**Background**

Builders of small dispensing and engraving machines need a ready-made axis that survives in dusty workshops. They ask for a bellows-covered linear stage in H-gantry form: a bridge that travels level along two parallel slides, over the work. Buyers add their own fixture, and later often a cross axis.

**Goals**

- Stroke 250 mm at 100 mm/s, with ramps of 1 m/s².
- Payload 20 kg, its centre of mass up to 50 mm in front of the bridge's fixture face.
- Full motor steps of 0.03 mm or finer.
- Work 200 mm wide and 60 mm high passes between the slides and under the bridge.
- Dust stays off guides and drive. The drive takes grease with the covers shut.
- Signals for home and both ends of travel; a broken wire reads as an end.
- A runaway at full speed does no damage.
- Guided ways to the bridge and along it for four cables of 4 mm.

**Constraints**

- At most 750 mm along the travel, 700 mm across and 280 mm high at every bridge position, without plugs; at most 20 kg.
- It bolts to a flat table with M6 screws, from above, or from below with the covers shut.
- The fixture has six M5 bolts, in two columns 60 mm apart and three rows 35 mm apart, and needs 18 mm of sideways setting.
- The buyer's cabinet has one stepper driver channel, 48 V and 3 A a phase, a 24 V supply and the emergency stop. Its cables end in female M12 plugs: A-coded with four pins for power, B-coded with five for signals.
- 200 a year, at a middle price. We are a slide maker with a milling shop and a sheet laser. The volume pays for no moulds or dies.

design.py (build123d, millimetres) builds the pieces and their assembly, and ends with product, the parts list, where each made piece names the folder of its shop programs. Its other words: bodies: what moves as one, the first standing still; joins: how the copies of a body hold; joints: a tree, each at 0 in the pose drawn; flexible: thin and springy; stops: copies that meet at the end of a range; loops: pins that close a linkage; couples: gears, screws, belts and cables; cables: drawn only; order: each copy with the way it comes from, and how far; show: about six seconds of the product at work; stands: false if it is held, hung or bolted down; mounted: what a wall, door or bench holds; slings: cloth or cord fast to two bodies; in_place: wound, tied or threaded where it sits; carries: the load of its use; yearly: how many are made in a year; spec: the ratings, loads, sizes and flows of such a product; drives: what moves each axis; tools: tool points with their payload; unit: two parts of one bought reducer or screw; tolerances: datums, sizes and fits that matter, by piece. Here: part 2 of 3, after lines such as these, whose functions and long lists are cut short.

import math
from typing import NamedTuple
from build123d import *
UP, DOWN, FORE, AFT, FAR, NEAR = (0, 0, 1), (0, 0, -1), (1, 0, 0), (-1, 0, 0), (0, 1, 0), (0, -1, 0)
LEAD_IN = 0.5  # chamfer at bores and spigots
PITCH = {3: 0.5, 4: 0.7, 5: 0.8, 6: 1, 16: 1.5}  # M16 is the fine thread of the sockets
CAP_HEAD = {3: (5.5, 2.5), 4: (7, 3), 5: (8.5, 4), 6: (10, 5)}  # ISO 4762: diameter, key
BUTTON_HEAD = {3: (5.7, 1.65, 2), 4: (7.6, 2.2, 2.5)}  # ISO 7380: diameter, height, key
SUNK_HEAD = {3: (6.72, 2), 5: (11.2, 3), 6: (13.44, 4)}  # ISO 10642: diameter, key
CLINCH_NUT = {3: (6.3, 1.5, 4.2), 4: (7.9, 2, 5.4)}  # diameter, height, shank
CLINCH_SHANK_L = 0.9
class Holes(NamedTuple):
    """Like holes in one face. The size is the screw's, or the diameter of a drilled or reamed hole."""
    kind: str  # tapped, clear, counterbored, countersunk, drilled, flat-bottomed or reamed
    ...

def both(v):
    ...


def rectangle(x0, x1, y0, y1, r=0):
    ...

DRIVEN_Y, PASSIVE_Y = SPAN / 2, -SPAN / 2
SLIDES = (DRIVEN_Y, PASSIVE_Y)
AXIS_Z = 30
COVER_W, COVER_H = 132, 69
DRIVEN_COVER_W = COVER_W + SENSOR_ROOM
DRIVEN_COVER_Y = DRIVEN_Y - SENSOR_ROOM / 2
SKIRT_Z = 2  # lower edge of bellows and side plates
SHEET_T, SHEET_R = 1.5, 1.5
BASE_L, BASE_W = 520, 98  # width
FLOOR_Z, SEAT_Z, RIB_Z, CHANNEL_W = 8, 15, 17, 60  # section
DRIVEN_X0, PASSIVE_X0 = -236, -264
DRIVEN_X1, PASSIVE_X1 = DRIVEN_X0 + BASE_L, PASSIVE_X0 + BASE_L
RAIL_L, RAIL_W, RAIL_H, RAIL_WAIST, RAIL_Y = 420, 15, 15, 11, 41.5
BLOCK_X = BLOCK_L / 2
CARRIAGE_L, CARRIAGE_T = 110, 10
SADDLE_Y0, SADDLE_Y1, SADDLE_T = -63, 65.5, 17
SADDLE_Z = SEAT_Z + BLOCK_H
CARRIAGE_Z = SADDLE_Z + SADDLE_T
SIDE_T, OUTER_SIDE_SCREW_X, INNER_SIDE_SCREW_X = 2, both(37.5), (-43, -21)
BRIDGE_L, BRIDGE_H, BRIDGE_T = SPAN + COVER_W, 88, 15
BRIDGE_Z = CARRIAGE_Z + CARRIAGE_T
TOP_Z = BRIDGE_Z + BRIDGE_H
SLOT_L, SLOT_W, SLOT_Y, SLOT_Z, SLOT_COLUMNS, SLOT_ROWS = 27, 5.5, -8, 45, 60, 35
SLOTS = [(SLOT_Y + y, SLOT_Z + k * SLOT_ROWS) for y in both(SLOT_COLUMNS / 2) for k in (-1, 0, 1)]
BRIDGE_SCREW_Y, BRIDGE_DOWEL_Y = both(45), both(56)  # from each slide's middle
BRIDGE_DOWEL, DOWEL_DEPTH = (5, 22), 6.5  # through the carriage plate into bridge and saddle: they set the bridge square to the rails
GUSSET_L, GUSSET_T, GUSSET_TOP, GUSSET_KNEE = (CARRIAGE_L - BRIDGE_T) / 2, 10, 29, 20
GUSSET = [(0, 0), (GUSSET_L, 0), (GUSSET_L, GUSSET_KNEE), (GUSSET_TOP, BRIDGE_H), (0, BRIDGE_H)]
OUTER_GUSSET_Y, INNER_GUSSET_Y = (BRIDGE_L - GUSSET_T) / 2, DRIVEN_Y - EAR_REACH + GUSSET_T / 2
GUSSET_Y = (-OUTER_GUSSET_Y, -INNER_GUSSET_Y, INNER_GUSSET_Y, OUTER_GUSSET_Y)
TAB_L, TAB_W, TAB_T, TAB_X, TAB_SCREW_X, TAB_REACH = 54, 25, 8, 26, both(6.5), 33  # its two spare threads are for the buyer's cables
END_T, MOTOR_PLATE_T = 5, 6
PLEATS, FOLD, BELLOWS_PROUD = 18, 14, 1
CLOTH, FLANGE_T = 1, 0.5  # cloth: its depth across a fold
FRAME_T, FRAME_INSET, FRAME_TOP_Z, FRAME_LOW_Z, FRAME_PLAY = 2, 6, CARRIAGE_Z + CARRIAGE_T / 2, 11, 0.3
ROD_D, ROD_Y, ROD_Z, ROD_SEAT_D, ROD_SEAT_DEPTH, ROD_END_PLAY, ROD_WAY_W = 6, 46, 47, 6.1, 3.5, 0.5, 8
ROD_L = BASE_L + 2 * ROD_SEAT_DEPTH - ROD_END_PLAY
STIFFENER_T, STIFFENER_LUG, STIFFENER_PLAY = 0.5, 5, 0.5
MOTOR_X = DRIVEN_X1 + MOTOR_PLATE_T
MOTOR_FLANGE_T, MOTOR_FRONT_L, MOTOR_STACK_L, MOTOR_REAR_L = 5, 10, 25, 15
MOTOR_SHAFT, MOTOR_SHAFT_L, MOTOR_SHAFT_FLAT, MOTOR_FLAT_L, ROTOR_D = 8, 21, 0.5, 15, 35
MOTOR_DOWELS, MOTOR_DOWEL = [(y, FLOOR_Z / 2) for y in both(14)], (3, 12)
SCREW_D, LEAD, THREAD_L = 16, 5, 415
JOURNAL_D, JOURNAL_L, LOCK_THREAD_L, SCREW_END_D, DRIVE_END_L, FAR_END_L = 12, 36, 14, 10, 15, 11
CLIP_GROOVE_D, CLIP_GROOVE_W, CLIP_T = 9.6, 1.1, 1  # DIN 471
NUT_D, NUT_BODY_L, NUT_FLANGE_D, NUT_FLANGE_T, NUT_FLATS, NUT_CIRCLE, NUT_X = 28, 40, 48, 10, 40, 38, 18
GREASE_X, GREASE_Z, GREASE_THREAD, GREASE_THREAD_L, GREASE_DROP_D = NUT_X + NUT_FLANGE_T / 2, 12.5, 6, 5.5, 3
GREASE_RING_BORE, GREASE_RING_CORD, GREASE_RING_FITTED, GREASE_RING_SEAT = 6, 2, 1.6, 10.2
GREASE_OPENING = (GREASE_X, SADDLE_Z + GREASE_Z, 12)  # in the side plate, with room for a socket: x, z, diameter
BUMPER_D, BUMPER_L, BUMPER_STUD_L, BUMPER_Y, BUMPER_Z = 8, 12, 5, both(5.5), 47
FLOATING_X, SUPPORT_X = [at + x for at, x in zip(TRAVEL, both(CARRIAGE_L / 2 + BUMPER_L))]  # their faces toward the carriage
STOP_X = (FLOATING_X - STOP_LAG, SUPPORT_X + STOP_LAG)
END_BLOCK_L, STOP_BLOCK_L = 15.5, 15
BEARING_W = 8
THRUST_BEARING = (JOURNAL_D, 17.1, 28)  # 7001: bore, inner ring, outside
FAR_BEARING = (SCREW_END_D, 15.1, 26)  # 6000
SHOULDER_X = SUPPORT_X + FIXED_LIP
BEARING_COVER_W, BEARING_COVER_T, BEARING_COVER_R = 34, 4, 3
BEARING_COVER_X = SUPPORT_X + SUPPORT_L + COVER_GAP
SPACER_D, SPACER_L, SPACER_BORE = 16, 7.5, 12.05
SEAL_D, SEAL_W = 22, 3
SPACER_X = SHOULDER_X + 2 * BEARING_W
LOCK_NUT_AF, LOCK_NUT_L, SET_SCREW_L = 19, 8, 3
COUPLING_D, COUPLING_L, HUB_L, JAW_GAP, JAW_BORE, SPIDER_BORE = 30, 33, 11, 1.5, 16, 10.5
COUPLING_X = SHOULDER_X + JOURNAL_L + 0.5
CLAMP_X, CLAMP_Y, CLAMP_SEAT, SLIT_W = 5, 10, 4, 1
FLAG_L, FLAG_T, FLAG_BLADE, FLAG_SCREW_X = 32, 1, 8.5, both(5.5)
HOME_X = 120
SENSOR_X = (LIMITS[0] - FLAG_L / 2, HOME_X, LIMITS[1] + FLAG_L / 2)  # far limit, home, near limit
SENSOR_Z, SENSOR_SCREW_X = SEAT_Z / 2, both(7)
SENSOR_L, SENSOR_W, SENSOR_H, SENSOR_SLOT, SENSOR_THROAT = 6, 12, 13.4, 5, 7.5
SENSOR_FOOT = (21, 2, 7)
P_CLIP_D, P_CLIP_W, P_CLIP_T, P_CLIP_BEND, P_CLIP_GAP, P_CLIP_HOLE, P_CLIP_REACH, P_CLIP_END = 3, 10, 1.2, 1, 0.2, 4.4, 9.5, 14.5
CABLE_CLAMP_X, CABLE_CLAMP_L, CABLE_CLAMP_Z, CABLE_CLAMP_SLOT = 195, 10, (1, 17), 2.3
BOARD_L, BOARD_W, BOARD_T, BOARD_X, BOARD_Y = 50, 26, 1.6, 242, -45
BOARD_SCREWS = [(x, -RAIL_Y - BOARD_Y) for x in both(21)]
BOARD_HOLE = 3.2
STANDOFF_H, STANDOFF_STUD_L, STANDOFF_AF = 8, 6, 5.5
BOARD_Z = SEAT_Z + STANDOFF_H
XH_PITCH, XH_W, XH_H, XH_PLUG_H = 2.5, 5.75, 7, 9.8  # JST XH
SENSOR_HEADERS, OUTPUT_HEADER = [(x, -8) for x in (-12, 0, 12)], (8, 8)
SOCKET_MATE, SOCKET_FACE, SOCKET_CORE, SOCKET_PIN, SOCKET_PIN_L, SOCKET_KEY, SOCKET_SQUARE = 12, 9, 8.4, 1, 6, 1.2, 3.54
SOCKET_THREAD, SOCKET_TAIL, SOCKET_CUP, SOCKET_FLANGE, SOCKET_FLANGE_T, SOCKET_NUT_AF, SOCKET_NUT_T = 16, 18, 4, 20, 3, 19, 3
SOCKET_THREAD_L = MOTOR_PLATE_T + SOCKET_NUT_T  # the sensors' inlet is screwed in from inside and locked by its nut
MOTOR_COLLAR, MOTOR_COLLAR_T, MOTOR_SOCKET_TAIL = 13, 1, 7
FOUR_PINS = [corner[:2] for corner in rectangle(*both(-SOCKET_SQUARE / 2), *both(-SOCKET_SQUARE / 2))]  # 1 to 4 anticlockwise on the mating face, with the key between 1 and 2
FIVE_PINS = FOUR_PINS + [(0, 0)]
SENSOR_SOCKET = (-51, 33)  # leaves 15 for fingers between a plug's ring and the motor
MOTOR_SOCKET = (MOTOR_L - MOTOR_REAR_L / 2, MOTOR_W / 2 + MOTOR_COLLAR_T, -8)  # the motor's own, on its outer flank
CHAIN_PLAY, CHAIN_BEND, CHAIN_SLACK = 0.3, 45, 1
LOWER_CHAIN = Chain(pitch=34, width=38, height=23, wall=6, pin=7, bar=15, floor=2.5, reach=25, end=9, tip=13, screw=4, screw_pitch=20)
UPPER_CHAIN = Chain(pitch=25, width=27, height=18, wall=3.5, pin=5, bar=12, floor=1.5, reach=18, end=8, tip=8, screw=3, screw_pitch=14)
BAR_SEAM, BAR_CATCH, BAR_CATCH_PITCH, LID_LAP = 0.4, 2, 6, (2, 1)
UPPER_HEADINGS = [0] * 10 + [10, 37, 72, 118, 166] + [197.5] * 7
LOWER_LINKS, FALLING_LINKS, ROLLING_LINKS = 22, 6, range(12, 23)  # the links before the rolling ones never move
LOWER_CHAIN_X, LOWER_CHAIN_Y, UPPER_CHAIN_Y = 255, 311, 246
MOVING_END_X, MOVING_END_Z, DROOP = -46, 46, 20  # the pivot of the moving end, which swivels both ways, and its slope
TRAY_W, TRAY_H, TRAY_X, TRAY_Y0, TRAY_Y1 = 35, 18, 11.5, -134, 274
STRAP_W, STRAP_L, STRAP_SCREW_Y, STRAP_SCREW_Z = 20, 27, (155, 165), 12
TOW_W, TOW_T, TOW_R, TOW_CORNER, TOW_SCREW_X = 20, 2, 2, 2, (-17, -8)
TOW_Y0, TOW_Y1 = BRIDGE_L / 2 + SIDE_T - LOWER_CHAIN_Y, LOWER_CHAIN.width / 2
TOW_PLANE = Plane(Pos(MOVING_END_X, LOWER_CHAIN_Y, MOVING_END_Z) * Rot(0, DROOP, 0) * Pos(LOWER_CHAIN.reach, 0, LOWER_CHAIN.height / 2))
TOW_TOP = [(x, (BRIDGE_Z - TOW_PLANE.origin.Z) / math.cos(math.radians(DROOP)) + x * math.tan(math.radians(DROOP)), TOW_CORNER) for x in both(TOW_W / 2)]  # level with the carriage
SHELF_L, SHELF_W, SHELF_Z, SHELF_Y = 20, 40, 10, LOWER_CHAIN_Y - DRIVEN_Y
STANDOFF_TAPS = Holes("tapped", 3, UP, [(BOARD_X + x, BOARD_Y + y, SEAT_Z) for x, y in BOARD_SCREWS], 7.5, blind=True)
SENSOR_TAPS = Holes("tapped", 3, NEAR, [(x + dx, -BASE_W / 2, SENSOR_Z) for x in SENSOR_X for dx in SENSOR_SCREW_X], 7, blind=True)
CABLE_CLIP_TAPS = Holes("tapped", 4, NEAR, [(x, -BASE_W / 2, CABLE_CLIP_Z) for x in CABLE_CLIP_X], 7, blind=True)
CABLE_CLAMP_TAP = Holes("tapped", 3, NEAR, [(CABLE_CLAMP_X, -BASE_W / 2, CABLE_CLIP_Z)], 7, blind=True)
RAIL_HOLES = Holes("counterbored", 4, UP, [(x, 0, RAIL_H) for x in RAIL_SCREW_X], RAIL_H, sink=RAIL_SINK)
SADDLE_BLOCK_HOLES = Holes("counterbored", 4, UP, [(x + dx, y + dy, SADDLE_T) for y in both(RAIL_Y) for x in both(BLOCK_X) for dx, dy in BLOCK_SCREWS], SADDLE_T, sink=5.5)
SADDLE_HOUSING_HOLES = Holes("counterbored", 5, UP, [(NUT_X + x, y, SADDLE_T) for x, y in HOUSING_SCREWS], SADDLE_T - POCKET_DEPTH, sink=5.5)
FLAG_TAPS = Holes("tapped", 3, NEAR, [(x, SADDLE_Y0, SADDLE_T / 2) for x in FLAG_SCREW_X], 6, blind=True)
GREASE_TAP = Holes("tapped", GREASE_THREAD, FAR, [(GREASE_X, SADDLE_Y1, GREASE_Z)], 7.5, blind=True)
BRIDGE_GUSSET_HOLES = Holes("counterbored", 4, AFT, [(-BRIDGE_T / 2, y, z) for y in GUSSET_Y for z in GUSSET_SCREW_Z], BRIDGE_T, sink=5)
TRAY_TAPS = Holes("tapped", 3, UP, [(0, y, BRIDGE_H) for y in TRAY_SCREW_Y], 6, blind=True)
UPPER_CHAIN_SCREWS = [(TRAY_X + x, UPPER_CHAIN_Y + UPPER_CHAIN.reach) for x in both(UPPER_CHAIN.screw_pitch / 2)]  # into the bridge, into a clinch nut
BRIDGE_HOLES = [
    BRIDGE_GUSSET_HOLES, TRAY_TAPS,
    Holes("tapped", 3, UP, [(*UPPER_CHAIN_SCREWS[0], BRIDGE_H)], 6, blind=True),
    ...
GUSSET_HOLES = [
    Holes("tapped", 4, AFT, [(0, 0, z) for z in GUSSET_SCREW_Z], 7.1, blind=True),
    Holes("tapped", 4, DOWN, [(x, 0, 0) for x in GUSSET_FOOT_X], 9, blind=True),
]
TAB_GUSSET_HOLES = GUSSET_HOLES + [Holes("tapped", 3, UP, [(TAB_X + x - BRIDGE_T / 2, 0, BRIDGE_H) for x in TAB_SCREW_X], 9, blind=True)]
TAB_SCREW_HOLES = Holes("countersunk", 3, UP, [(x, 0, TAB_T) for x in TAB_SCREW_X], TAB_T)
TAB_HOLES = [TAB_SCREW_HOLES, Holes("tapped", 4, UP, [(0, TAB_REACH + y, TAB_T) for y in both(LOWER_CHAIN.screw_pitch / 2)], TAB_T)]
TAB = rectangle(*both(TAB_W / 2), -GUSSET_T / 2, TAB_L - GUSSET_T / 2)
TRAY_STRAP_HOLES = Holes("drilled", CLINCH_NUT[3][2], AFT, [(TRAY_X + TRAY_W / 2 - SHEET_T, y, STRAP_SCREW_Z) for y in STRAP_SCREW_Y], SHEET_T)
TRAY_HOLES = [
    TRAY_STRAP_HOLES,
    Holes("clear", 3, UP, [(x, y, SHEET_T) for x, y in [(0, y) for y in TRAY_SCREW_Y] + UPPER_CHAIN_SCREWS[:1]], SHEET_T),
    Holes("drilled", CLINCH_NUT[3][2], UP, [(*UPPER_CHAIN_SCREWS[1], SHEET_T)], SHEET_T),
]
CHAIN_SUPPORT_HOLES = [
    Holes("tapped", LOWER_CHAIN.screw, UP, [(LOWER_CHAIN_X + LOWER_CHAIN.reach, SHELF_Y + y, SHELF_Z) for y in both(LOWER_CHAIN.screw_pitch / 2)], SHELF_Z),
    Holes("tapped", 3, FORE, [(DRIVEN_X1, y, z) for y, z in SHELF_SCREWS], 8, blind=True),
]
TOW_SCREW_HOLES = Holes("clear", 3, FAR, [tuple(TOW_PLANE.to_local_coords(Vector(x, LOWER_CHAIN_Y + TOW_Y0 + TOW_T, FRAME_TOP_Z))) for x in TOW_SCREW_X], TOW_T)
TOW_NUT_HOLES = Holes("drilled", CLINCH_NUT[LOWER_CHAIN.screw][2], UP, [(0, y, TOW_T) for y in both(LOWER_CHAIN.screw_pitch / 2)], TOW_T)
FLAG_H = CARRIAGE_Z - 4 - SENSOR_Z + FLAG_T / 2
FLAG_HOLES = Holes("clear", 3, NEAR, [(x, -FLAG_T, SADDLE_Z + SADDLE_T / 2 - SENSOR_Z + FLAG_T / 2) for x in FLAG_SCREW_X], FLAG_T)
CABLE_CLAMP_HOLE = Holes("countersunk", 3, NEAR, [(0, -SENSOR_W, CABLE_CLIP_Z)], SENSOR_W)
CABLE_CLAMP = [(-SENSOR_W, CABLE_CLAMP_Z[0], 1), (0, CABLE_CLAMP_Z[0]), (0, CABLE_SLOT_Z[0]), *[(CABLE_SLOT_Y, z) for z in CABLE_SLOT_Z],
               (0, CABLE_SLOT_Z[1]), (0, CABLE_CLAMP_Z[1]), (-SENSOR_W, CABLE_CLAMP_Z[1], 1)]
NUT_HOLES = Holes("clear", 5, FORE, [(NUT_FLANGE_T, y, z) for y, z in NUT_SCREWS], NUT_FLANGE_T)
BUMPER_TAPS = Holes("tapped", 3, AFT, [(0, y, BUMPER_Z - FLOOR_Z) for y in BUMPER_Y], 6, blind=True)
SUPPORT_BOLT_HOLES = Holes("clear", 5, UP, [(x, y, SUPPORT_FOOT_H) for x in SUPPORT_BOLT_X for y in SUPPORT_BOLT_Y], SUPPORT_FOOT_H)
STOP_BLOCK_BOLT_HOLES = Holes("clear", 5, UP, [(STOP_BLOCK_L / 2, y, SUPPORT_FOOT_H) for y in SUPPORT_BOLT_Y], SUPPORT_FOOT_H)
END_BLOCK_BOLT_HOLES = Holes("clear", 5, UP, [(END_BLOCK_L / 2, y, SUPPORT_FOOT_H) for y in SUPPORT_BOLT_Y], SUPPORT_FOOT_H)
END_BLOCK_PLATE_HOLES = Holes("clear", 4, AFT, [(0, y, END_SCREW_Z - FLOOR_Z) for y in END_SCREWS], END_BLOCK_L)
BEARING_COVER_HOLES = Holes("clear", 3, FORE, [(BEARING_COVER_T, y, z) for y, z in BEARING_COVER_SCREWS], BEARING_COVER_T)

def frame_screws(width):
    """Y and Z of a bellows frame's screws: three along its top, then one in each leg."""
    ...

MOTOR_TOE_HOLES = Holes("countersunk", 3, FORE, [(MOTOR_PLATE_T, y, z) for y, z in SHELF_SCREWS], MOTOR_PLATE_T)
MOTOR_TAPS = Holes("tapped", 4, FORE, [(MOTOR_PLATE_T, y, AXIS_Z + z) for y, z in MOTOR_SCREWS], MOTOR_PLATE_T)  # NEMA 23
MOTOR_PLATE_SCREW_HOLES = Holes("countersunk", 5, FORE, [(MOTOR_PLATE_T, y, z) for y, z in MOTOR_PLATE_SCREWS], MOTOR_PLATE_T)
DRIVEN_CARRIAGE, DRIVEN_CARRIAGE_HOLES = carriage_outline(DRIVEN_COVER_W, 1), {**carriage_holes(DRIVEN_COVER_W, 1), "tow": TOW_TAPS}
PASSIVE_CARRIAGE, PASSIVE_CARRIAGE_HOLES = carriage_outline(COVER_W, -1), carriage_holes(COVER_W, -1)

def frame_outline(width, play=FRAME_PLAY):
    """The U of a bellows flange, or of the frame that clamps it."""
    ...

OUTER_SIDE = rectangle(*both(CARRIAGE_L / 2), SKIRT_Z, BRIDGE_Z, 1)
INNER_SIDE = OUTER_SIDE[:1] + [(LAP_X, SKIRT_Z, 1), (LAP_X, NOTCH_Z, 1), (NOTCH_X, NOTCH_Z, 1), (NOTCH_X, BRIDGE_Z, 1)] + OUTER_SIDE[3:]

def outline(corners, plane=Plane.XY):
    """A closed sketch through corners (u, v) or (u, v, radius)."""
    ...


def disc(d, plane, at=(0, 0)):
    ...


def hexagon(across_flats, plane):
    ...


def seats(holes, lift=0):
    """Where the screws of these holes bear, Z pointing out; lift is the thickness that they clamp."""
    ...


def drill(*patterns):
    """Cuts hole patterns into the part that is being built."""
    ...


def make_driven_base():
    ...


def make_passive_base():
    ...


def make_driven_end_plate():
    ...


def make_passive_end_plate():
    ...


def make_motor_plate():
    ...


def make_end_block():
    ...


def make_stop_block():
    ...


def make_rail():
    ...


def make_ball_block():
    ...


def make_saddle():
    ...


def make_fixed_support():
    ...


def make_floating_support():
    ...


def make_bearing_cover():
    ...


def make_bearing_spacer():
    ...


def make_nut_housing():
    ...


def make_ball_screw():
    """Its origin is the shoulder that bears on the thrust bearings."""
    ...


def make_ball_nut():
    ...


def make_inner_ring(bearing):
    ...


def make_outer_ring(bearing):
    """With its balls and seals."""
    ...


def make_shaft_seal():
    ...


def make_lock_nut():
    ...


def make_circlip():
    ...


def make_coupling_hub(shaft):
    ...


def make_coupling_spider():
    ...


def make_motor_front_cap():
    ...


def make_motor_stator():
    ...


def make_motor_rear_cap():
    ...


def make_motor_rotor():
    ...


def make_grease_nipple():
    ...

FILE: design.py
def make_grease_ring():
    with BuildPart() as part:
        Torus((GREASE_RING_BORE + GREASE_RING_CORD) / 2, GREASE_RING_CORD / 2)
    return part.part


def make_bumper():
    with BuildPart() as part:
        extrude(disc(BUMPER_D, Plane.XY), BUMPER_L)
        fillet(part.edges().group_by(Axis.Z)[-1], 1)
        extrude(disc(3, Plane.XY), -BUMPER_STUD_L)
    return part.part


# Bridge

def carriage_plate(corners, holes):
    with BuildPart() as part:
        extrude(outline(corners), CARRIAGE_T, dir=UP)
        drill(*holes.values())
    return part.part


def make_driven_carriage_plate():
    return carriage_plate(DRIVEN_CARRIAGE, DRIVEN_CARRIAGE_HOLES)


def make_passive_carriage_plate():
    return carriage_plate(PASSIVE_CARRIAGE, PASSIVE_CARRIAGE_HOLES)


def make_bridge():
    with BuildPart() as part:
        Box(BRIDGE_T, BRIDGE_L, BRIDGE_H, align=(Align.CENTER, Align.CENTER, Align.MIN))
        with BuildSketch(Plane.YZ):
            with Locations(*SLOTS):
                SlotOverall(SLOT_L, SLOT_W)
        extrude(amount=BRIDGE_T / 2, both=True, mode=Mode.SUBTRACT)
        drill(*BRIDGE_HOLES)
    return part.part


def gusset(holes):
    with BuildPart() as part:
        extrude(outline(GUSSET, Plane.XZ), GUSSET_T / 2, both=True)
        drill(*holes)
    return part.part


def make_gusset():
    return gusset(GUSSET_HOLES)


def make_tab_gusset():
    return gusset(TAB_GUSSET_HOLES)


def make_chain_tab():
    with BuildPart() as part:
        extrude(outline(TAB), TAB_T, dir=UP)
        drill(*TAB_HOLES)
    return part.part


# Covers

def side_plate(corners, screw_x, *openings):
    with BuildPart() as part:
        extrude(outline(corners, Plane.XZ), SIDE_T, dir=FAR)
        drill(Holes("clear", 3, NEAR, [(x, 0, FRAME_TOP_Z) for x in screw_x], SIDE_T))
        drill(*[Holes("drilled", d, NEAR, [(x, 0, z)], SIDE_T) for x, z, d in openings])
    return part.part


def make_driven_side_plate():
    return side_plate(OUTER_SIDE, OUTER_SIDE_SCREW_X + TOW_SCREW_X, GREASE_OPENING)


def make_passive_side_plate():
    return side_plate(OUTER_SIDE, OUTER_SIDE_SCREW_X)


def make_inner_side_plate():
    return side_plate(INNER_SIDE, INNER_SIDE_SCREW_X)


def bellows_frame(width):
    with BuildPart() as part:
        extrude(outline(frame_outline(width), Plane.YZ), FRAME_T, dir=FORE)
        drill(frame_holes(width, FRAME_T, FRAME_T))
    return part.part


def frame_holes(width, x, depth):
    return Holes("clear", 3, FORE, [(x, y, z) for y, z in frame_screws(width)], depth)


def make_driven_bellows_frame():
    return bellows_frame(DRIVEN_COVER_W)


def make_passive_bellows_frame():
    return bellows_frame(COVER_W)


def make_guide_rod():
    with BuildPart() as part:
        extrude(disc(ROD_D, Plane.YZ), ROD_L)
        chamfer(part.edges().filter_by(GeomType.CIRCLE), LEAD_IN)
    return part.part


def stiffener_outline(width):
    """A U inside the pleat's crest; a shoe rests on each rod, and a lug beside it keeps the cover in line."""
    side, top, middle = width / 2 + BELLOWS_PROUD - CLOTH / 2, COVER_H - CLOTH / 2, (width - COVER_W) / 2
    lug, sole = ROD_Y - ROD_D / 2 - STIFFENER_PLAY, ROD_Z + ROD_D / 2
    shoe = [(lug - STIFFENER_LUG, top - FOLD), (lug - STIFFENER_LUG, sole - STIFFENER_LUG), (lug, sole - STIFFENER_LUG), (lug, sole),
            (ROD_Y + ROD_D / 2, sole), (ROD_Y + ROD_D / 2, top - FOLD)]
    leg = [(side - FOLD, top - FOLD), (side - FOLD, SKIRT_Z), (side, SKIRT_Z), (side, top)]
    near, far = [[(middle + sign * y, z) for y, z in shoe] + [(sign * y, z) for y, z in leg] for sign in both(1)]
    return far + near[::-1]


def make_bellows(width, length):
    """A pleated roof over the whole width, pleated walls tucked under it, a stiffener in each pleat and a flange at each end."""
    step, side = length / (2 * PLEATS + 2), width / 2 + BELLOWS_PROUD
    folds = [(0, FOLD), *[(k * step, FOLD * (k % 2)) for k in range(1, 2 * PLEATS + 2)], (length, FOLD)]
    cloth = folds + [(x, depth + CLOTH) for x, depth in reversed(folds)]
    with BuildPart() as part:
        for sign in both(1):
            extrude(outline([(x, sign * (side - depth)) for x, depth in cloth], Plane.XY.offset(SKIRT_Z)), COVER_H - SKIRT_Z, dir=UP)
        above = [(x, COVER_H - depth - CLOTH / 2) for x, depth in folds] + [(length, COVER_H), (0, COVER_H)]
        extrude(outline(above, Plane.XZ), side + 1, both=True, mode=Mode.SUBTRACT)
        extrude(outline([(x, COVER_H - depth) for x, depth in cloth], Plane.XZ), side + FRAME_PLAY, both=True)
        with Locations(*[(x, y, COVER_H / 2) for x in (FRAME_T, length - FRAME_T) for y in both(side)]):
            Box(2 * (FRAME_T + FLANGE_T), 2 * FOLD, COVER_H, mode=Mode.SUBTRACT)  # the frames' legs pass the roof here
        with BuildSketch(*[Plane.YZ.offset(2 * k * step - STIFFENER_T / 2) for k in range(1, PLEATS + 1)]):
            Polygon(*stiffener_outline(width), align=None)
        extrude(amount=STIFFENER_T, dir=FORE)
        for x in (0, length - FLANGE_T):
            extrude(outline(frame_outline(width, -CLOTH), Plane.YZ.offset(x)), FLANGE_T, dir=FORE)
            drill(frame_holes(width, x + FLANGE_T, FLANGE_T))
    return part.part


# Cable ways

def make_chain_tray():
    x0, x1, outer = TRAY_X - TRAY_W / 2, TRAY_X + TRAY_W / 2, SHEET_R + SHEET_T
    section = [(x0, TRAY_H), (x0, 0, outer), (x1, 0, outer), (x1, TRAY_H), (x1 - SHEET_T, TRAY_H), (x1 - SHEET_T, SHEET_T, SHEET_R), (x0 + SHEET_T, SHEET_T, SHEET_R), (x0 + SHEET_T, TRAY_H)]
    with BuildPart() as part:
        extrude(outline(section, Plane.XZ.offset(-TRAY_Y0)), TRAY_Y1 - TRAY_Y0, dir=FAR)
        drill(*TRAY_HOLES)
    return part.part


def make_chain_support():
    with BuildPart() as part:
        with Locations((DRIVEN_X1, SHELF_Y, 0)):
            Box(SHELF_L, SHELF_W, SHELF_Z, align=(Align.MAX, Align.CENTER, Align.MIN))
        drill(*CHAIN_SUPPORT_HOLES)
    return part.part


def make_tow_bracket():
    """Its origin lies on the chain's moving end, between the screws; X follows the droop."""
    top, inside = TOW_TOP[1][1], TOW_Y0 + TOW_T
    section = [(TOW_Y0, top), (TOW_Y0, 0, TOW_R + TOW_T), (TOW_Y1, 0), (TOW_Y1, TOW_T), (inside, TOW_T, TOW_R), (inside, top)]
    with BuildPart() as part:
        extrude(outline(section, Plane.YZ), TOW_W / 2, both=True)
        extrude(outline([(TOW_W / 2, 0), (-TOW_W / 2, 0), *TOW_TOP], Plane.XZ), TOW_Y1 - TOW_Y0, both=True, mode=Mode.INTERSECT)
        fillet(part.edges().filter_by(Axis.Z).group_by(Axis.Y)[-1], TOW_CORNER)
        drill(TOW_SCREW_HOLES, TOW_NUT_HOLES)
    return part.part


def chain_leaf(chain, pivot, way):
    """One layer of a link's cheek: round at this pivot, hollow for the next link, with the stop that ends the bend."""
    r = chain.height / 2
    stop = 0.7 * r
    with BuildSketch() as sketch:
        add(outline([(pivot, -r), (pivot + way * (chain.pitch - 3), -r), (pivot + way * (chain.pitch - stop), r), (pivot, r)][::way]))
        with Locations((pivot, 0)):
            Circle(r)
        with Locations((pivot + way * chain.pitch, 0)):
            Circle(r + CHAIN_PLAY, mode=Mode.SUBTRACT)
    return sketch.sketch


def cheeks(chain, sketch, layer, mode=Mode.ADD):
    """Extrudes a side view through the outer or inner layer of both cheeks, or through all of their wall."""
    leaf = (chain.wall - CHAIN_PLAY) / 2
    start, amount = {"outer": (0, leaf), "inner": (chain.wall - leaf, leaf), "wall": (0, chain.wall), "pin": (leaf / 3, chain.wall - leaf)}[layer]
    for sign in both(1):
        extrude(Plane.XZ.offset(sign * (chain.width / 2 - start)) * sketch, amount, dir=(0, sign, 0), mode=mode)


def link_cheeks(chain):
    """A link runs along X from its eyes to its pins; Z points to the inside of the loop."""
    outer, inner = chain_leaf(chain, 0, 1), chain_leaf(chain, chain.pitch, -1)
    cheeks(chain, outer, "outer")
    cheeks(chain, inner, "inner")
    cheeks(chain, outer & inner, "wall")
    cheeks(chain, disc(chain.pin, Plane.XY, (chain.pitch, 0)), "pin")
    cheeks(chain, disc(chain.pin + CHAIN_PLAY / 3, Plane.XY), "outer", Mode.SUBTRACT)


def make_lower_link():
    chain = LOWER_CHAIN
    inside, half, flare = chain.width / 2 - chain.wall, chain.bar / 2, 3
    end = [(half + flare, -inside), (half, flare - inside), (half, inside - flare), (half + flare, inside)]
    with BuildPart() as part:
        link_cheeks(chain)
        with BuildSketch(*[Plane((chain.pitch / 2, 0, z)) for z in (-chain.height / 2, chain.height / 2 - chain.floor)]):
            Polygon(*end, *[(-x, -y) for x, y in end], align=None)
            with GridLocations(5.5, chain.screw_pitch, 2, 2):
                Rectangle(3, 2.5, mode=Mode.SUBTRACT)  # windows of the bars' catches
        extrude(amount=chain.floor)
        with Locations(*[(chain.pitch / 2, y, z) for y in both(inside - BAR_SEAM / 2) for z in both((chain.height - BAR_SEAM) / 2)]):
            Box(chain.pitch, BAR_SEAM, BAR_SEAM, mode=Mode.SUBTRACT)  # seams between bars and cheeks
    return part.part


def make_upper_link():
    chain = UPPER_CHAIN
    inside = chain.width - 2 * chain.wall
    with BuildPart() as part:
        link_cheeks(chain)
        with Locations(*[(chain.pitch / 2, 0, z) for z in both((chain.height - chain.floor) / 2)]):
            Box(chain.bar, inside, chain.floor)
        with Locations((chain.pitch / 2, 0, (chain.floor - chain.height) / 2)):
            Box(chain.pitch - 1, inside - CHAIN_PLAY, chain.floor)  # the lid that closes the outside of the loop
        underside = part.faces().filter_by(Plane.XY).sort_by(Axis.Z)[0]
        lap = underside.edges().sort_by_distance((chain.pitch, 0, -chain.height / 2))[0]
        chamfer(lap, *LID_LAP, reference=underside)
        with Locations(*[(chain.pitch / 2 + x, (inside - BAR_CATCH) / 2, (chain.height - chain.floor) / 2) for x in both(BAR_CATCH_PITCH / 2)]):
            Box(BAR_CATCH, BAR_CATCH, chain.floor, mode=Mode.SUBTRACT)  # windows of the inner bar's catch
    return part.part


def bracket_floor(chain, way, start):
    """The tapered walls and drilled floor of an end bracket, which runs from its pivot toward way."""
    r, length = chain.height / 2, chain.reach + chain.end
    cheeks(chain, outline([(way * start, -r), (way * length, -r), (way * length, chain.tip - r, 2), (way * start, r)][::way]), "outer")
    with Locations((way * chain.reach, 0, chain.floor / 2 - r)):
        Box(4 * chain.screw, chain.width, chain.floor)
    drill(bracket_holes(chain, way))


def bracket_holes(chain, way):
    return Holes("clear", chain.screw, UP, [(way * chain.reach, y, chain.floor - chain.height / 2) for y in both(chain.screw_pitch / 2)], chain.floor)


def make_fixed_bracket(chain):
    r = chain.height / 2
    with BuildPart() as part:
        cheeks(chain, outline(rectangle(-r - 3, 0, -r, r)), "inner")
        cheeks(chain, disc(chain.height, Plane.XY), "inner")
        cheeks(chain, disc(chain.pin, Plane.XY), "pin")
        cheeks(chain, outline(rectangle(-r - 3, -r - CHAIN_PLAY, -r, r - 2)), "wall")
        bracket_floor(chain, -1, r + CHAIN_PLAY)
    return part.part


def make_moving_bracket(chain):
    with BuildPart() as part:
        cheeks(chain, disc(chain.height, Plane.XY), "outer")
        bracket_floor(chain, 1, 0)
        cheeks(chain, disc(chain.pin + CHAIN_PLAY / 3, Plane.XY), "outer", Mode.SUBTRACT)
    return part.part


def chain_places(chain, start, along, headings, end_heading):
    """Places of the fixed bracket, of each link and of the moving bracket."""
    at, places = Vector(start), []
    for k, heading in enumerate([0, *headings, end_heading]):
        cos, sin = math.cos(math.radians(heading)), math.sin(math.radians(heading))
        ahead = Vector(along) * cos + Vector(UP) * sin
        places.append(Location(Plane(at, x_dir=ahead, z_dir=Vector(UP) * cos - Vector(along) * sin)))
        at += ahead * (chain.pitch if k else 0)
    return places


def rolled_headings(travel):
    """The lower chain's headings: it falls to the table, lies there, bends against its stops, and droops straight to its moving end."""
    run, rise = LOWER_CHAIN_X - MOVING_END_X - travel, MOVING_END_Z - SHELF_Z - LOWER_CHAIN.height / 2
    fall = -math.degrees(math.asin(SHELF_Z / (FALLING_LINKS * LOWER_CHAIN.pitch)))
    lying, slope = LOWER_LINKS / 2, 180 + DROOP
    for _ in range(100):
        headings = [fall] * FALLING_LINKS + [min(max((k - lying) * CHAIN_BEND, 0), slope) for k in range(FALLING_LINKS, LOWER_LINKS)]
        x, z = [LOWER_CHAIN.pitch * sum(f(math.radians(h)) for h in headings) for f in (math.cos, math.sin)]
        lying += (run - x) / (2 * LOWER_CHAIN.pitch)
        slope += (z - rise) / 4
    return headings


LOWER_HEADINGS = rolled_headings(0)
LOWER_PLACES = chain_places(LOWER_CHAIN, (LOWER_CHAIN_X, LOWER_CHAIN_Y, SHELF_Z + LOWER_CHAIN.height / 2), AFT, LOWER_HEADINGS, 180 + DROOP)
UPPER_PLACES = chain_places(UPPER_CHAIN, (TRAY_X, UPPER_CHAIN_Y, TOP_Z + SHEET_T + UPPER_CHAIN.height / 2), NEAR, UPPER_HEADINGS, UPPER_HEADINGS[-1])
STRAP_PLANE = Plane(UPPER_PLACES[-1] * Pos(UPPER_CHAIN.reach, 0, -UPPER_CHAIN.height / 2))
STRAP_SCREW_HOLES = Holes("clear", 3, FAR, [tuple(STRAP_PLANE.to_local_coords(Vector(TRAY_X + TRAY_W / 2 + SHEET_T, y, TOP_Z + STRAP_SCREW_Z))) for y in STRAP_SCREW_Y], SHEET_T)
STRAP_NUT_HOLES = Holes("drilled", CLINCH_NUT[UPPER_CHAIN.screw][2], DOWN, [(0, y, -SHEET_T) for y in both(UPPER_CHAIN.screw_pitch / 2)], SHEET_T)


def make_chain_strap():
    """Its origin lies on the chain's moving end, between the screws; Z points down, toward the tray."""
    inside, free = TRAY_W / 2, -UPPER_CHAIN.width / 2
    section = [(free, -SHEET_T), (inside + SHEET_T, -SHEET_T, SHEET_R + SHEET_T), (inside + SHEET_T, STRAP_L), (inside, STRAP_L), (inside, 0, SHEET_R), (free, 0)]
    with BuildPart() as part:
        extrude(outline(section, Plane.YZ), STRAP_W / 2, both=True)
        fillet(part.edges().filter_by(Axis.Z).group_by(Axis.Y)[0], TOW_CORNER)
        fillet(part.edges().filter_by(Axis.Y).group_by(Axis.Z)[-1], TOW_CORNER)
        drill(STRAP_SCREW_HOLES, STRAP_NUT_HOLES)
    return part.part


# Electrics

def make_sensor_flag():
    t = FLAG_T
    with BuildPart() as part:
        section = [(-t, FLAG_H), (-t, 0, 2 * t), (FLAG_BLADE - t, 0), (FLAG_BLADE - t, t), (0, t, t), (0, FLAG_H)]
        extrude(outline(section, Plane.YZ), FLAG_L / 2, both=True)
        drill(FLAG_HOLES)
    return part.part


def make_photo_sensor():
    from_wall = (Align.CENTER, Align.MAX, Align.CENTER)
    with BuildPart() as part:
        Box(*SENSOR_FOOT, align=from_wall)
        Box(SENSOR_L, SENSOR_W, SENSOR_H, align=from_wall)
        with Locations((0, SENSOR_THROAT - SENSOR_W, 0)):
            Box(SENSOR_L, SENSOR_THROAT, SENSOR_SLOT, align=from_wall, mode=Mode.SUBTRACT)
        drill(Holes("clear", 3, FAR, [(x, 0, 0) for x in SENSOR_SCREW_X], SENSOR_FOOT[1]))
    return part.part


def make_cable_clip():
    """A P-clip: the cable runs along Y, the screw is at +X."""
    r, bend = (P_CLIP_D + P_CLIP_T) / 2, P_CLIP_BEND + P_CLIP_T / 2
    eye_z, leg_z = r + P_CLIP_T / 2, 1.5 * P_CLIP_T + P_CLIP_GAP
    fall = math.degrees(math.asin((eye_z - leg_z - bend) / (r + bend)))
    knee = (r + bend) * math.cos(math.radians(fall))
    with BuildPart() as part:
        with BuildLine(Plane.XZ) as path:
            Line((P_CLIP_END, P_CLIP_T / 2), (0, P_CLIP_T / 2))
            CenterArc((0, eye_z), r, -90, -270 - fall)
            CenterArc((knee, leg_z + bend), bend, 180 - fall, 90 + fall)
            Line((knee, leg_z), (P_CLIP_END, leg_z))
        with BuildSketch(Plane((P_CLIP_END, 0, P_CLIP_T / 2), x_dir=FAR, z_dir=AFT)):
            Rectangle(P_CLIP_W, P_CLIP_T)
        sweep(path=path.line)
        with Locations((P_CLIP_REACH, 0)):
            Hole(P_CLIP_HOLE / 2)
        fillet(part.edges().filter_by(Axis.Z).group_by(Axis.X)[-1], 0.4 * P_CLIP_W)
    return part.part


def make_cable_clamp():
    """Grips the three sensor cables side by side, below the ball blocks' way."""
    with BuildPart() as part:
        extrude(outline(CABLE_CLAMP, Plane.YZ), CABLE_CLAMP_L / 2, both=True)
        drill(CABLE_CLAMP_HOLE)
    return part.part


def make_junction_board():
    with BuildPart() as part:
        Box(BOARD_L, BOARD_W, BOARD_T, align=(Align.CENTER, Align.CENTER, Align.MIN))
        drill(Holes("drilled", BOARD_HOLE, UP, [(x, y, BOARD_T) for x, y in BOARD_SCREWS], BOARD_T))
    return part.part


def make_xh_connector(pins):
    """A JST XH header with its keyed plug in it."""
    length = (pins + 1) * XH_PITCH
    with BuildPart() as part:
        extrude(outline(rectangle(*both(length / 2), *both(XH_W / 2))), XH_H, dir=UP)
        extrude(outline(rectangle(*both(length / 2 - 0.8), *both(XH_W / 2 - 0.8))), XH_PLUG_H, dir=UP)
    return part.part


def make_standoff():
    undercut = 1.5 * PITCH[3]
    with BuildPart() as part:
        extrude(disc(1.18 * STANDOFF_AF, Plane.XY), STANDOFF_H)
        chamfer(part.edges().filter_by(GeomType.CIRCLE), 0.08 * STANDOFF_AF)
        extrude(hexagon(STANDOFF_AF, Plane.XY.rotated((0, 0, 30))), STANDOFF_H, mode=Mode.INTERSECT)
        extrude(disc(3, Plane.XY.offset(STANDOFF_H)), -STANDOFF_STUD_L, mode=Mode.SUBTRACT)
        extrude(disc(3 - 1.3 * PITCH[3], Plane.XY), -undercut)
        extrude(disc(3, Plane.XY.offset(-undercut)), undercut - STANDOFF_STUD_L)
        chamfer(part.edges().group_by(Axis.Z)[0], 0.6 * PITCH[3])
    return part.part


def socket_barrel(tail, coding):
    """The threaded barrel of an inlet. Its origin is the foot of the thread, and the plug comes from +Z."""
    with BuildPart() as part:
        extrude(disc(SOCKET_MATE, Plane.XY.offset(-tail)), tail + SOCKET_FACE)
        chamfer(part.edges().group_by(Axis.Z)[-1], LEAD_IN)
        Hole(SOCKET_CORE / 2)
        with Locations((0, SOCKET_CORE / 2, SOCKET_FACE / 2)):
            Box(SOCKET_KEY, SOCKET_KEY, SOCKET_FACE, mode=Mode.ADD if coding == "A" else Mode.SUBTRACT)
    return part.part


def make_sensor_socket_shell():
    collar = [(SOCKET_MATE / 2, 0), (SOCKET_THREAD / 2, 0), (SOCKET_THREAD / 2, -SOCKET_THREAD_L), (SOCKET_FLANGE / 2, -SOCKET_THREAD_L),
              *[(d / 2, -SOCKET_THREAD_L - SOCKET_FLANGE_T) for d in (SOCKET_FLANGE, SOCKET_THREAD)], (SOCKET_THREAD / 2, -SOCKET_TAIL), (SOCKET_MATE / 2, -SOCKET_TAIL)]
    with BuildPart() as part:
        add(socket_barrel(SOCKET_TAIL, "B"))
        revolve(outline(collar, Plane.XZ), Axis.Z)
    return part.part


def make_motor_socket_shell():
    with BuildPart() as part:
        add(socket_barrel(MOTOR_SOCKET_TAIL, "A"))
        revolve(outline(rectangle(SOCKET_MATE / 2, MOTOR_COLLAR / 2, -MOTOR_COLLAR_T, 0), Plane.XZ), Axis.Z)
    return part.part


def make_socket_insert(pins, tail):
    with BuildPart() as part:
        extrude(disc(SOCKET_CORE - 0.06, Plane.XY), -tail)
        with Locations(*pins):
            Hole(SOCKET_PIN / 2 + 0.23)
    return part.part


def make_socket_contacts(pins, tail):
    r = SOCKET_PIN / 2
    with BuildPart() as part:
        for z, radius, amount, mode in ((0, r, SOCKET_PIN_L, Mode.ADD), (0, r + 0.2, -tail, Mode.ADD), (-tail, r + 0.02, SOCKET_CUP - 0.8, Mode.SUBTRACT)):
            with BuildSketch(Plane.XY.offset(z)):
                with Locations(*pins):
                    Circle(radius)
            extrude(amount=amount, mode=mode)
    return part.part


def make_socket_nut():
    with BuildPart() as part:
        extrude(hexagon(SOCKET_NUT_AF, Plane.XY), SOCKET_NUT_T)
        Hole(SOCKET_THREAD / 2 + 0.04)
    return part.part


# Fasteners

def screw(head, d, length, key):
    """A socket screw from its head's half section, which starts on the axis at the top."""
    tip = 0.12 * d
    with BuildPart() as part:
        revolve(outline([*head, (d / 2, tip - length), (d / 2 - tip, -length), (0, -length)], Plane.XZ), Axis.Z)
        extrude(hexagon(key, Plane.XY.offset(head[0][1])), -0.55 * key, mode=Mode.SUBTRACT)
    return part.part


def make_cap_screw(d, length):
    head, key = CAP_HEAD[d]
    return screw([(0, d), (head / 2, d, d / 10), (head / 2, 0), (d / 2, 0)], d, length, key)


def make_button_screw(d, length):
    head, height, key = BUTTON_HEAD[d]
    return screw([(0, height), (0.3 * head, height, d / 3), (head / 2, 0.25 * height), (head / 2, 0), (d / 2, 0)], d, length, key)


def make_sunk_screw(d, length):
    head, key = SUNK_HEAD[d]
    return screw([(0, 0), (head / 2, 0), (d / 2, (d - head) / 2)], d, length, key)


def make_set_screw():
    return screw([(0, 0), (1.5, 0)], 3, SET_SCREW_L, 1.5)


def make_dowel(d, length):
    with BuildPart() as part:
        extrude(disc(d, Plane.XY), length)
        chamfer(part.edges().filter_by(GeomType.CIRCLE), d / 10)
    return part.part


def make_clinch_nut(d):
    body, height, shank = CLINCH_NUT[d]
    with BuildPart() as part:
        extrude(disc(body, Plane.XY), height)
        extrude(disc(shank, Plane.XY), -CLINCH_SHANK_L)
        Hole(d / 2)
    return part.part


if __name__ == "__main__":
    about, along_x = Rot(0, 0, 180), Rot(0, 90, 0)
    driven, passive = slides = [Pos(0, y, 0) for y in SLIDES]
    on_axis = lambda x: driven * Pos(x, 0, AXIS_Z)
    rails = [slide * Pos(0, y, SEAT_Z) for slide in slides for y in both(RAIL_Y)]
    saddles = [slide * Pos(0, 0, SADDLE_Z) for slide in slides]
    carriages = [(driven * Pos(0, 0, CARRIAGE_Z), DRIVEN_CARRIAGE_HOLES), (passive * Pos(0, 0, CARRIAGE_Z), PASSIVE_CARRIAGE_HOLES)]
    fixed, floating = driven * Pos(SUPPORT_X, 0, FLOOR_Z), driven * Pos(FLOATING_X, 0, FLOOR_Z) * about
    stop_blocks = [passive * Pos(STOP_X[1], 0, FLOOR_Z), passive * Pos(STOP_X[0], 0, FLOOR_Z) * about]
    end_blocks = [passive * Pos(PASSIVE_X1 - END_BLOCK_L, 0, FLOOR_Z), passive * Pos(PASSIVE_X0 + END_BLOCK_L, 0, FLOOR_Z) * about,
                  driven * Pos(DRIVEN_X0 + END_BLOCK_L, 0, FLOOR_Z) * about]
    rods = [slide * Pos(x + (BASE_L - ROD_L) / 2, y, ROD_Z) for slide, x in zip(slides, (DRIVEN_X0, PASSIVE_X0)) for y in both(ROD_Y)]
    hubs = [on_axis(COUPLING_X) * Rot(-90, 0, 0), on_axis(COUPLING_X + COUPLING_L) * about]
    sensor_socket = driven * Plane((MOTOR_X, *SENSOR_SOCKET), x_dir=UP, z_dir=FORE).location
    motor_socket = on_axis(MOTOR_X) * Plane(MOTOR_SOCKET, x_dir=UP, z_dir=FAR).location
    driven_end, tow, strap = driven * Pos(DRIVEN_X0 - END_T, 0, 0), TOW_PLANE.location, STRAP_PLANE.location
    motor_plate, bridge, board = driven * Pos(DRIVEN_X1, 0, 0), Pos(0, 0, BRIDGE_Z), driven * Pos(BOARD_X, BOARD_Y, BOARD_Z)

    def frame_places(x0, x1, y):
        """A slide's bellows frames: two on the end plates, then two on the carriage."""
        return [Pos(x, y, 0) * turn * Pos(FLANGE_T, 0, 0) for x, turn in ((x0, Rot()), (x1, about), (-CARRIAGE_L / 2, about), (CARRIAGE_L / 2, Rot()))]

    driven_frames, passive_frames = frame_places(DRIVEN_X0, DRIVEN_X1, DRIVEN_COVER_Y), frame_places(PASSIVE_X0, PASSIVE_X1, PASSIVE_Y)

    frames = [(places, seats(frame_holes(width, FRAME_T, FRAME_T))) for places, width in ((driven_frames, DRIVEN_COVER_W), (passive_frames, COVER_W))]

    rail, ball_block, saddle, end_block, passive_end_plate = make_rail(), make_ball_block(), make_saddle(), make_end_block(), make_passive_end_plate()
    plain_gusset, inner_side_plate, stop_block, guide_rod = make_gusset(), make_inner_side_plate(), make_stop_block(), make_guide_rod()
    driven_frame, passive_frame, lower_link, upper_link = make_driven_bellows_frame(), make_passive_bellows_frame(), make_lower_link(), make_upper_link()
    thrust_inner, thrust_outer, bumper = make_inner_ring(THRUST_BEARING), make_outer_ring(THRUST_BEARING), make_bumper()
    photo_sensor, cable_clip, standoff, sensor_plug = make_photo_sensor(), make_cable_clip(), make_standoff(), make_xh_connector(3)
    bridge_dowel, motor_dowel, tow_nut = make_dowel(*BRIDGE_DOWEL), make_dowel(*MOTOR_DOWEL), make_clinch_nut(LOWER_CHAIN.screw)
    strap_nut = make_clinch_nut(UPPER_CHAIN.screw)
    cap = {size: make_cap_screw(*size) for size in ((3, 10), (3, 12), (4, 10), (4, 12), (4, 16), (4, 20), (5, 12), (5, 20), (5, 30), (6, 16))}
    button = {size: make_button_screw(*size) for size in ((3, 5), (3, 6), (3, 8), (3, 10), (4, 8))}
    sunk = {size: make_sunk_screw(*size) for size in ((3, 12), (3, 16), (5, 16))}

    assembly = Compound(children=[
        driven * make_driven_base(),  # Driven base-1
        passive * make_passive_base(),  # Passive base-1
        *[at * rail for at in rails],  # Rail
        *[at * seat * cap[4, 16] for at in rails for seat in seats(RAIL_HOLES)],  # Rail screw
        *[at * turn * Pos(BLOCK_X, 0, 0) * ball_block for at in rails for turn in (Rot(), about)],  # Ball block
        *[at * saddle for at in saddles],  # Saddle
        *[at * seat * cap[4, 16] for at in saddles for seat in seats(SADDLE_BLOCK_HOLES)],  # Block screw
        *[at * end_block for at in end_blocks],  # End block
        *[at * seat * cap[5, 30] for at in end_blocks for seat in seats(END_BLOCK_BOLT_HOLES)],  # End block bolt
        *[at * Pos(END_BLOCK_L, 0, -FLOOR_Z) * passive_end_plate for at in end_blocks[:2]],  # Passive end plate
        *[at * seat * cap[4, 20] for at in end_blocks[:2] for seat in seats(END_BLOCK_PLATE_HOLES)],  # Passive end screw
        driven_end * make_driven_end_plate(),  # Driven end plate-1
        *[end_blocks[2] * seat * cap[4, 20] for seat in seats(END_BLOCK_PLATE_HOLES)],  # Driven end screw
        *[at * stop_block for at in stop_blocks],  # Stop block
        *[at * seat * cap[5, 30] for at in stop_blocks for seat in seats(STOP_BLOCK_BOLT_HOLES)],  # Stop block bolt
        *[at * guide_rod for at in rods],  # Guide rod

        on_axis(SHOULDER_X) * make_ball_screw(),  # Ball screw-1
        on_axis(NUT_X) * make_ball_nut(),  # Ball nut-1
        on_axis(NUT_X) * make_nut_housing(),  # Nut housing-1
        *[on_axis(NUT_X) * seat * cap[5, 20] for seat in seats(NUT_HOLES)],  # Flange screw
        *[saddles[0] * seat * cap[5, 12] for seat in seats(SADDLE_HOUSING_HOLES)],  # Housing screw
        on_axis(GREASE_X) * Pos(0, 0, (NUT_FLATS + GREASE_RING_FITTED) / 2) * make_grease_ring(),  # Grease ring-1
        saddles[0] * seats(GREASE_TAP)[0] * make_grease_nipple(),  # Grease nipple-1
        fixed * make_fixed_support(),  # Fixed support-1
        floating * make_floating_support(),  # Floating support-1
        *[at * seat * cap[5, 30] for at in (fixed, floating) for seat in seats(SUPPORT_BOLT_HOLES)],  # Support bolt
        *[at * seat * bumper for at in (fixed, floating, *stop_blocks) for seat in seats(BUMPER_TAPS)],  # Bumper
        *[on_axis(SHOULDER_X + x) * along_x * thrust_inner for x in (0, BEARING_W)],  # Fixed bearing inner ring
        *[on_axis(SHOULDER_X + x) * along_x * thrust_outer for x in (0, BEARING_W)],  # Fixed bearing outer ring
        on_axis(BEARING_COVER_X) * make_bearing_cover(),  # Bearing cover-1
        *[on_axis(BEARING_COVER_X) * seat * cap[3, 10] for seat in seats(BEARING_COVER_HOLES)],  # Cover screw
        on_axis(BEARING_COVER_X + BEARING_COVER_T - SEAL_W) * make_shaft_seal(),  # Shaft seal-1
        on_axis(SPACER_X + SPACER_L) * about * along_x * make_bearing_spacer(),  # Bearing spacer-1
        on_axis(SPACER_X + SPACER_L) * make_lock_nut(),  # Lock nut-1
        on_axis(SPACER_X + SPACER_L + LOCK_NUT_L / 2) * Pos(0, 0, JOURNAL_D / 2 + SET_SCREW_L) * make_set_screw(),  # Set screw-1
        on_axis(SHOULDER_X - THREAD_L - BEARING_W) * along_x * make_inner_ring(FAR_BEARING),  # Floating bearing inner ring-1
        on_axis(SHOULDER_X - THREAD_L - BEARING_W) * along_x * make_outer_ring(FAR_BEARING),  # Floating bearing outer ring-1
        on_axis(SHOULDER_X - THREAD_L - BEARING_W - CLIP_T) * along_x * make_circlip(),  # Circlip-1
        hubs[0] * make_coupling_hub(SCREW_END_D),  # Coupling screw hub-1
        hubs[0] * make_coupling_spider(),  # Coupling spider-1
        hubs[1] * make_coupling_hub(MOTOR_SHAFT),  # Coupling motor hub-1
        *[at * Pos(CLAMP_X, CLAMP_Y, CLAMP_SEAT) * cap[3, 12] for at in hubs],  # Clamp screw
        motor_plate * make_motor_plate(),  # Motor plate-1
        *[motor_plate * seat * sunk[5, 16] for seat in seats(MOTOR_PLATE_SCREW_HOLES)],  # Motor plate screw
        *[motor_plate * Pos(MOTOR_PLATE_T - MOTOR_DOWEL[1], y, z) * along_x * motor_dowel for y, z in MOTOR_DOWELS],  # Motor plate dowel
        on_axis(MOTOR_X) * make_motor_front_cap(),  # Motor front cap-1
        on_axis(MOTOR_X) * make_motor_stator(),  # Motor stator-1
        on_axis(MOTOR_X) * make_motor_rear_cap(),  # Motor rear cap-1
        on_axis(MOTOR_X) * make_motor_rotor(),  # Motor rotor-1
        motor_socket * make_motor_socket_shell(),  # Motor socket shell-1
        motor_socket * make_socket_insert(FOUR_PINS, MOTOR_SOCKET_TAIL),  # Motor socket insert-1
        motor_socket * make_socket_contacts(FOUR_PINS, MOTOR_SOCKET_TAIL),  # Motor socket contacts-1
        *[motor_plate * seat * cap[4, 10] for seat in seats(MOTOR_TAPS, MOTOR_FLANGE_T)],  # Motor screw

        carriages[0][0] * make_driven_carriage_plate(),  # Driven carriage plate-1
        carriages[1][0] * make_passive_carriage_plate(),  # Passive carriage plate-1
        *[at * seat * cap[5, 12] for at, holes in carriages for seat in seats(holes["saddle"])],  # Carriage screw
        bridge * make_bridge(),  # Bridge-1
        *[at * seat * cap[6, 16] for at, holes in carriages for seat in seats(holes["bridge"])],  # Bridge screw
        *[at * Pos(0, y, (CARRIAGE_T - BRIDGE_DOWEL[1]) / 2) * bridge_dowel for at, _ in carriages for y in BRIDGE_DOWEL_Y],  # Bridge dowel
        *[bridge * Pos(BRIDGE_T / 2, y, 0) * plain_gusset for y in GUSSET_Y[:3]],  # Gusset
        bridge * Pos(BRIDGE_T / 2, OUTER_GUSSET_Y, 0) * make_tab_gusset(),  # Tab gusset-1
        *[bridge * seat * cap[4, 16] for seat in seats(BRIDGE_GUSSET_HOLES)],  # Gusset screw
        *[at * seat * cap[4, 12] for at, holes in carriages for seat in seats(holes["gusset"])],  # Gusset foot screw
        Pos(TAB_X, OUTER_GUSSET_Y, TOP_Z) * make_chain_tab(),  # Chain tab-1
        *[Pos(TAB_X, OUTER_GUSSET_Y, TOP_Z) * seat * sunk[3, 16] for seat in seats(TAB_SCREW_HOLES)],  # Tab screw

        Pos(0, BRIDGE_L / 2, 0) * make_driven_side_plate(),  # Driven side plate-1
        Pos(0, -BRIDGE_L / 2 - SIDE_T, 0) * make_passive_side_plate(),  # Passive side plate-1
        *[Pos(0, y, 0) * inner_side_plate for y in (BRIDGE_L / 2 - DRIVEN_COVER_W - SIDE_T, COVER_W - BRIDGE_L / 2)],  # Inner side plate
        *[at * seat * button[3, 8] for (at, holes), side in zip(carriages * 2, ("outer", "inner", "inner", "outer")) for seat in seats(holes[side], SIDE_T)],  # Side plate screw
        Pos(DRIVEN_X0, DRIVEN_COVER_Y, 0) * make_bellows(DRIVEN_COVER_W, -DRIVEN_X0 - CARRIAGE_L / 2),  # Driven far bellows-1
        Pos(CARRIAGE_L / 2, DRIVEN_COVER_Y, 0) * make_bellows(DRIVEN_COVER_W, DRIVEN_X1 - CARRIAGE_L / 2),  # Driven near bellows-1
        Pos(PASSIVE_X0, PASSIVE_Y, 0) * make_bellows(COVER_W, -PASSIVE_X0 - CARRIAGE_L / 2),  # Passive far bellows-1
        Pos(CARRIAGE_L / 2, PASSIVE_Y, 0) * make_bellows(COVER_W, PASSIVE_X1 - CARRIAGE_L / 2),  # Passive near bellows-1
        *[at * driven_frame for at in driven_frames],  # Driven bellows frame
        *[at * passive_frame for at in passive_frames],  # Passive bellows frame
        *[at * seat * button[3, 6] for places, screws in frames for at in places[:2] for seat in screws],  # End frame screw
        *[at * seat * button[3, 6] for places, screws in frames for at in places[2:] for seat in screws[:3]],  # Carriage frame screw

        driven * make_chain_support(),  # Chain support-1
        *[motor_plate * seat * sunk[3, 12] for seat in seats(MOTOR_TOE_HOLES)],  # Chain support screw
        tow * make_tow_bracket(),  # Tow bracket-1
        *[tow * seat * button[3, 10] for seat in seats(TOW_SCREW_HOLES)],  # Tow bracket screw
        *[tow * seat * tow_nut for seat in seats(TOW_NUT_HOLES)],  # Tow clinch nut
        LOWER_PLACES[0] * make_fixed_bracket(LOWER_CHAIN),  # Lower chain fixed end-1
        *[at * lower_link for at in LOWER_PLACES[1:-1]],  # Lower chain link
        LOWER_PLACES[-1] * make_moving_bracket(LOWER_CHAIN),  # Lower chain moving end-1
        *[LOWER_PLACES[0] * seat * button[4, 8] for seat in seats(bracket_holes(LOWER_CHAIN, -1))],  # Lower chain screw
        *[LOWER_PLACES[-1] * seat * button[4, 8] for seat in seats(bracket_holes(LOWER_CHAIN, 1))],  # Moving end screw
        Pos(0, 0, TOP_Z) * make_chain_tray(),  # Chain tray-1
        *[bridge * seat * button[3, 6] for seat in seats(TRAY_TAPS, SHEET_T)],  # Tray screw
        Pos(*UPPER_CHAIN_SCREWS[1], TOP_Z) * Rot(180, 0, 0) * make_clinch_nut(3),  # Tray clinch nut-1
        UPPER_PLACES[0] * make_fixed_bracket(UPPER_CHAIN),  # Upper chain fixed end-1
        *[at * upper_link for at in UPPER_PLACES[1:-1]],  # Upper chain link
        UPPER_PLACES[-1] * make_moving_bracket(UPPER_CHAIN),  # Upper chain moving end-1
        UPPER_PLACES[0] * seats(bracket_holes(UPPER_CHAIN, -1))[0] * button[3, 8],  # Upper chain screw-1
        UPPER_PLACES[0] * seats(bracket_holes(UPPER_CHAIN, -1))[1] * button[3, 5],  # Tray nut screw-1
        strap * make_chain_strap(),  # Chain strap-1
        *[at * seat * strap_nut for at, holes in ((Pos(0, 0, TOP_Z), TRAY_STRAP_HOLES), (strap, STRAP_NUT_HOLES)) for seat in seats(holes)],  # Strap clinch nut
        *[at * seat * button[3, 5] for at, holes in ((strap, STRAP_SCREW_HOLES), (UPPER_PLACES[-1], bracket_holes(UPPER_CHAIN, 1))) for seat in seats(holes)],  # Strap screw

        *[driven * Pos(x, -BASE_W / 2, SENSOR_Z) * photo_sensor for x in SENSOR_X[::2]],  # Limit sensor
        driven * Pos(HOME_X, -BASE_W / 2, SENSOR_Z) * photo_sensor,  # Home sensor-1
        *[driven * seat * button[3, 8] for seat in seats(SENSOR_TAPS, SENSOR_FOOT[1])],  # Sensor screw
        driven * Pos(0, SADDLE_Y0, SENSOR_Z - FLAG_T / 2) * make_sensor_flag(),  # Sensor flag-1
        *[saddles[0] * seat * button[3, 6] for seat in seats(FLAG_TAPS, FLAG_T)],  # Flag screw
        *[driven * Plane(at, x_dir=DOWN, z_dir=NEAR).location * Pos(-P_CLIP_REACH, 0, 0) * cable_clip for at in CABLE_CLIP_TAPS.mouths],  # Cable clip
        *[driven * seat * button[4, 8] for seat in seats(CABLE_CLIP_TAPS, 2 * P_CLIP_T + P_CLIP_GAP)],  # Clip screw
        driven * Pos(CABLE_CLAMP_X, -BASE_W / 2, 0) * make_cable_clamp(),  # Cable clamp-1
        driven * seats(CABLE_CLAMP_TAP, SENSOR_W)[0] * sunk[3, 16],  # Cable clamp screw-1
        *[driven * Pos(at) * standoff for at in STANDOFF_TAPS.mouths],  # Standoff
        board * make_junction_board(),  # Junction board-1
        *[board * Pos(x, y, BOARD_T) * button[3, 6] for x, y in BOARD_SCREWS],  # Board screw
        *[board * Pos(x, y, BOARD_T) * sensor_plug for x, y in SENSOR_HEADERS],  # Sensor connector
        board * Pos(*OUTPUT_HEADER, BOARD_T) * make_xh_connector(5),  # Output connector-1
        sensor_socket * make_sensor_socket_shell(),  # Sensor socket shell-1
        sensor_socket * make_socket_insert(FIVE_PINS, SOCKET_TAIL),  # Sensor socket insert-1
        sensor_socket * make_socket_contacts(FIVE_PINS, SOCKET_TAIL + SOCKET_CUP),  # Sensor socket contacts-1
        sensor_socket * Pos(0, 0, -SOCKET_THREAD_L) * make_socket_nut(),  # Sensor socket nut-1
    ])


def copies(piece, last, first=1):
    return [f"{piece}-{k}" for k in range(first, last + 1)]


def put(names, way=None, travel=0):
    names = [names] if isinstance(names, str) else names
    return {"put": names, "from": way, "travel": travel} if way else {"put": names}


def bought(name, material, finish, grams, *threads):
    return {"bought": name, "material": material, "finish": finish, "grams": grams, **({"threads": threads} if threads else {})}


def thread(male, d, pitch, start, end):
    return {"male": male, "d": d, "pitch": pitch, "from": start, "to": end}


def cable(d, finish, points):
    """A cable on the driven slide, through points with their directions."""
    return {"d": d, "finish": finish, "through": [["frame", [x, DRIVEN_Y + y, z], way] for (x, y, z), way in points]}
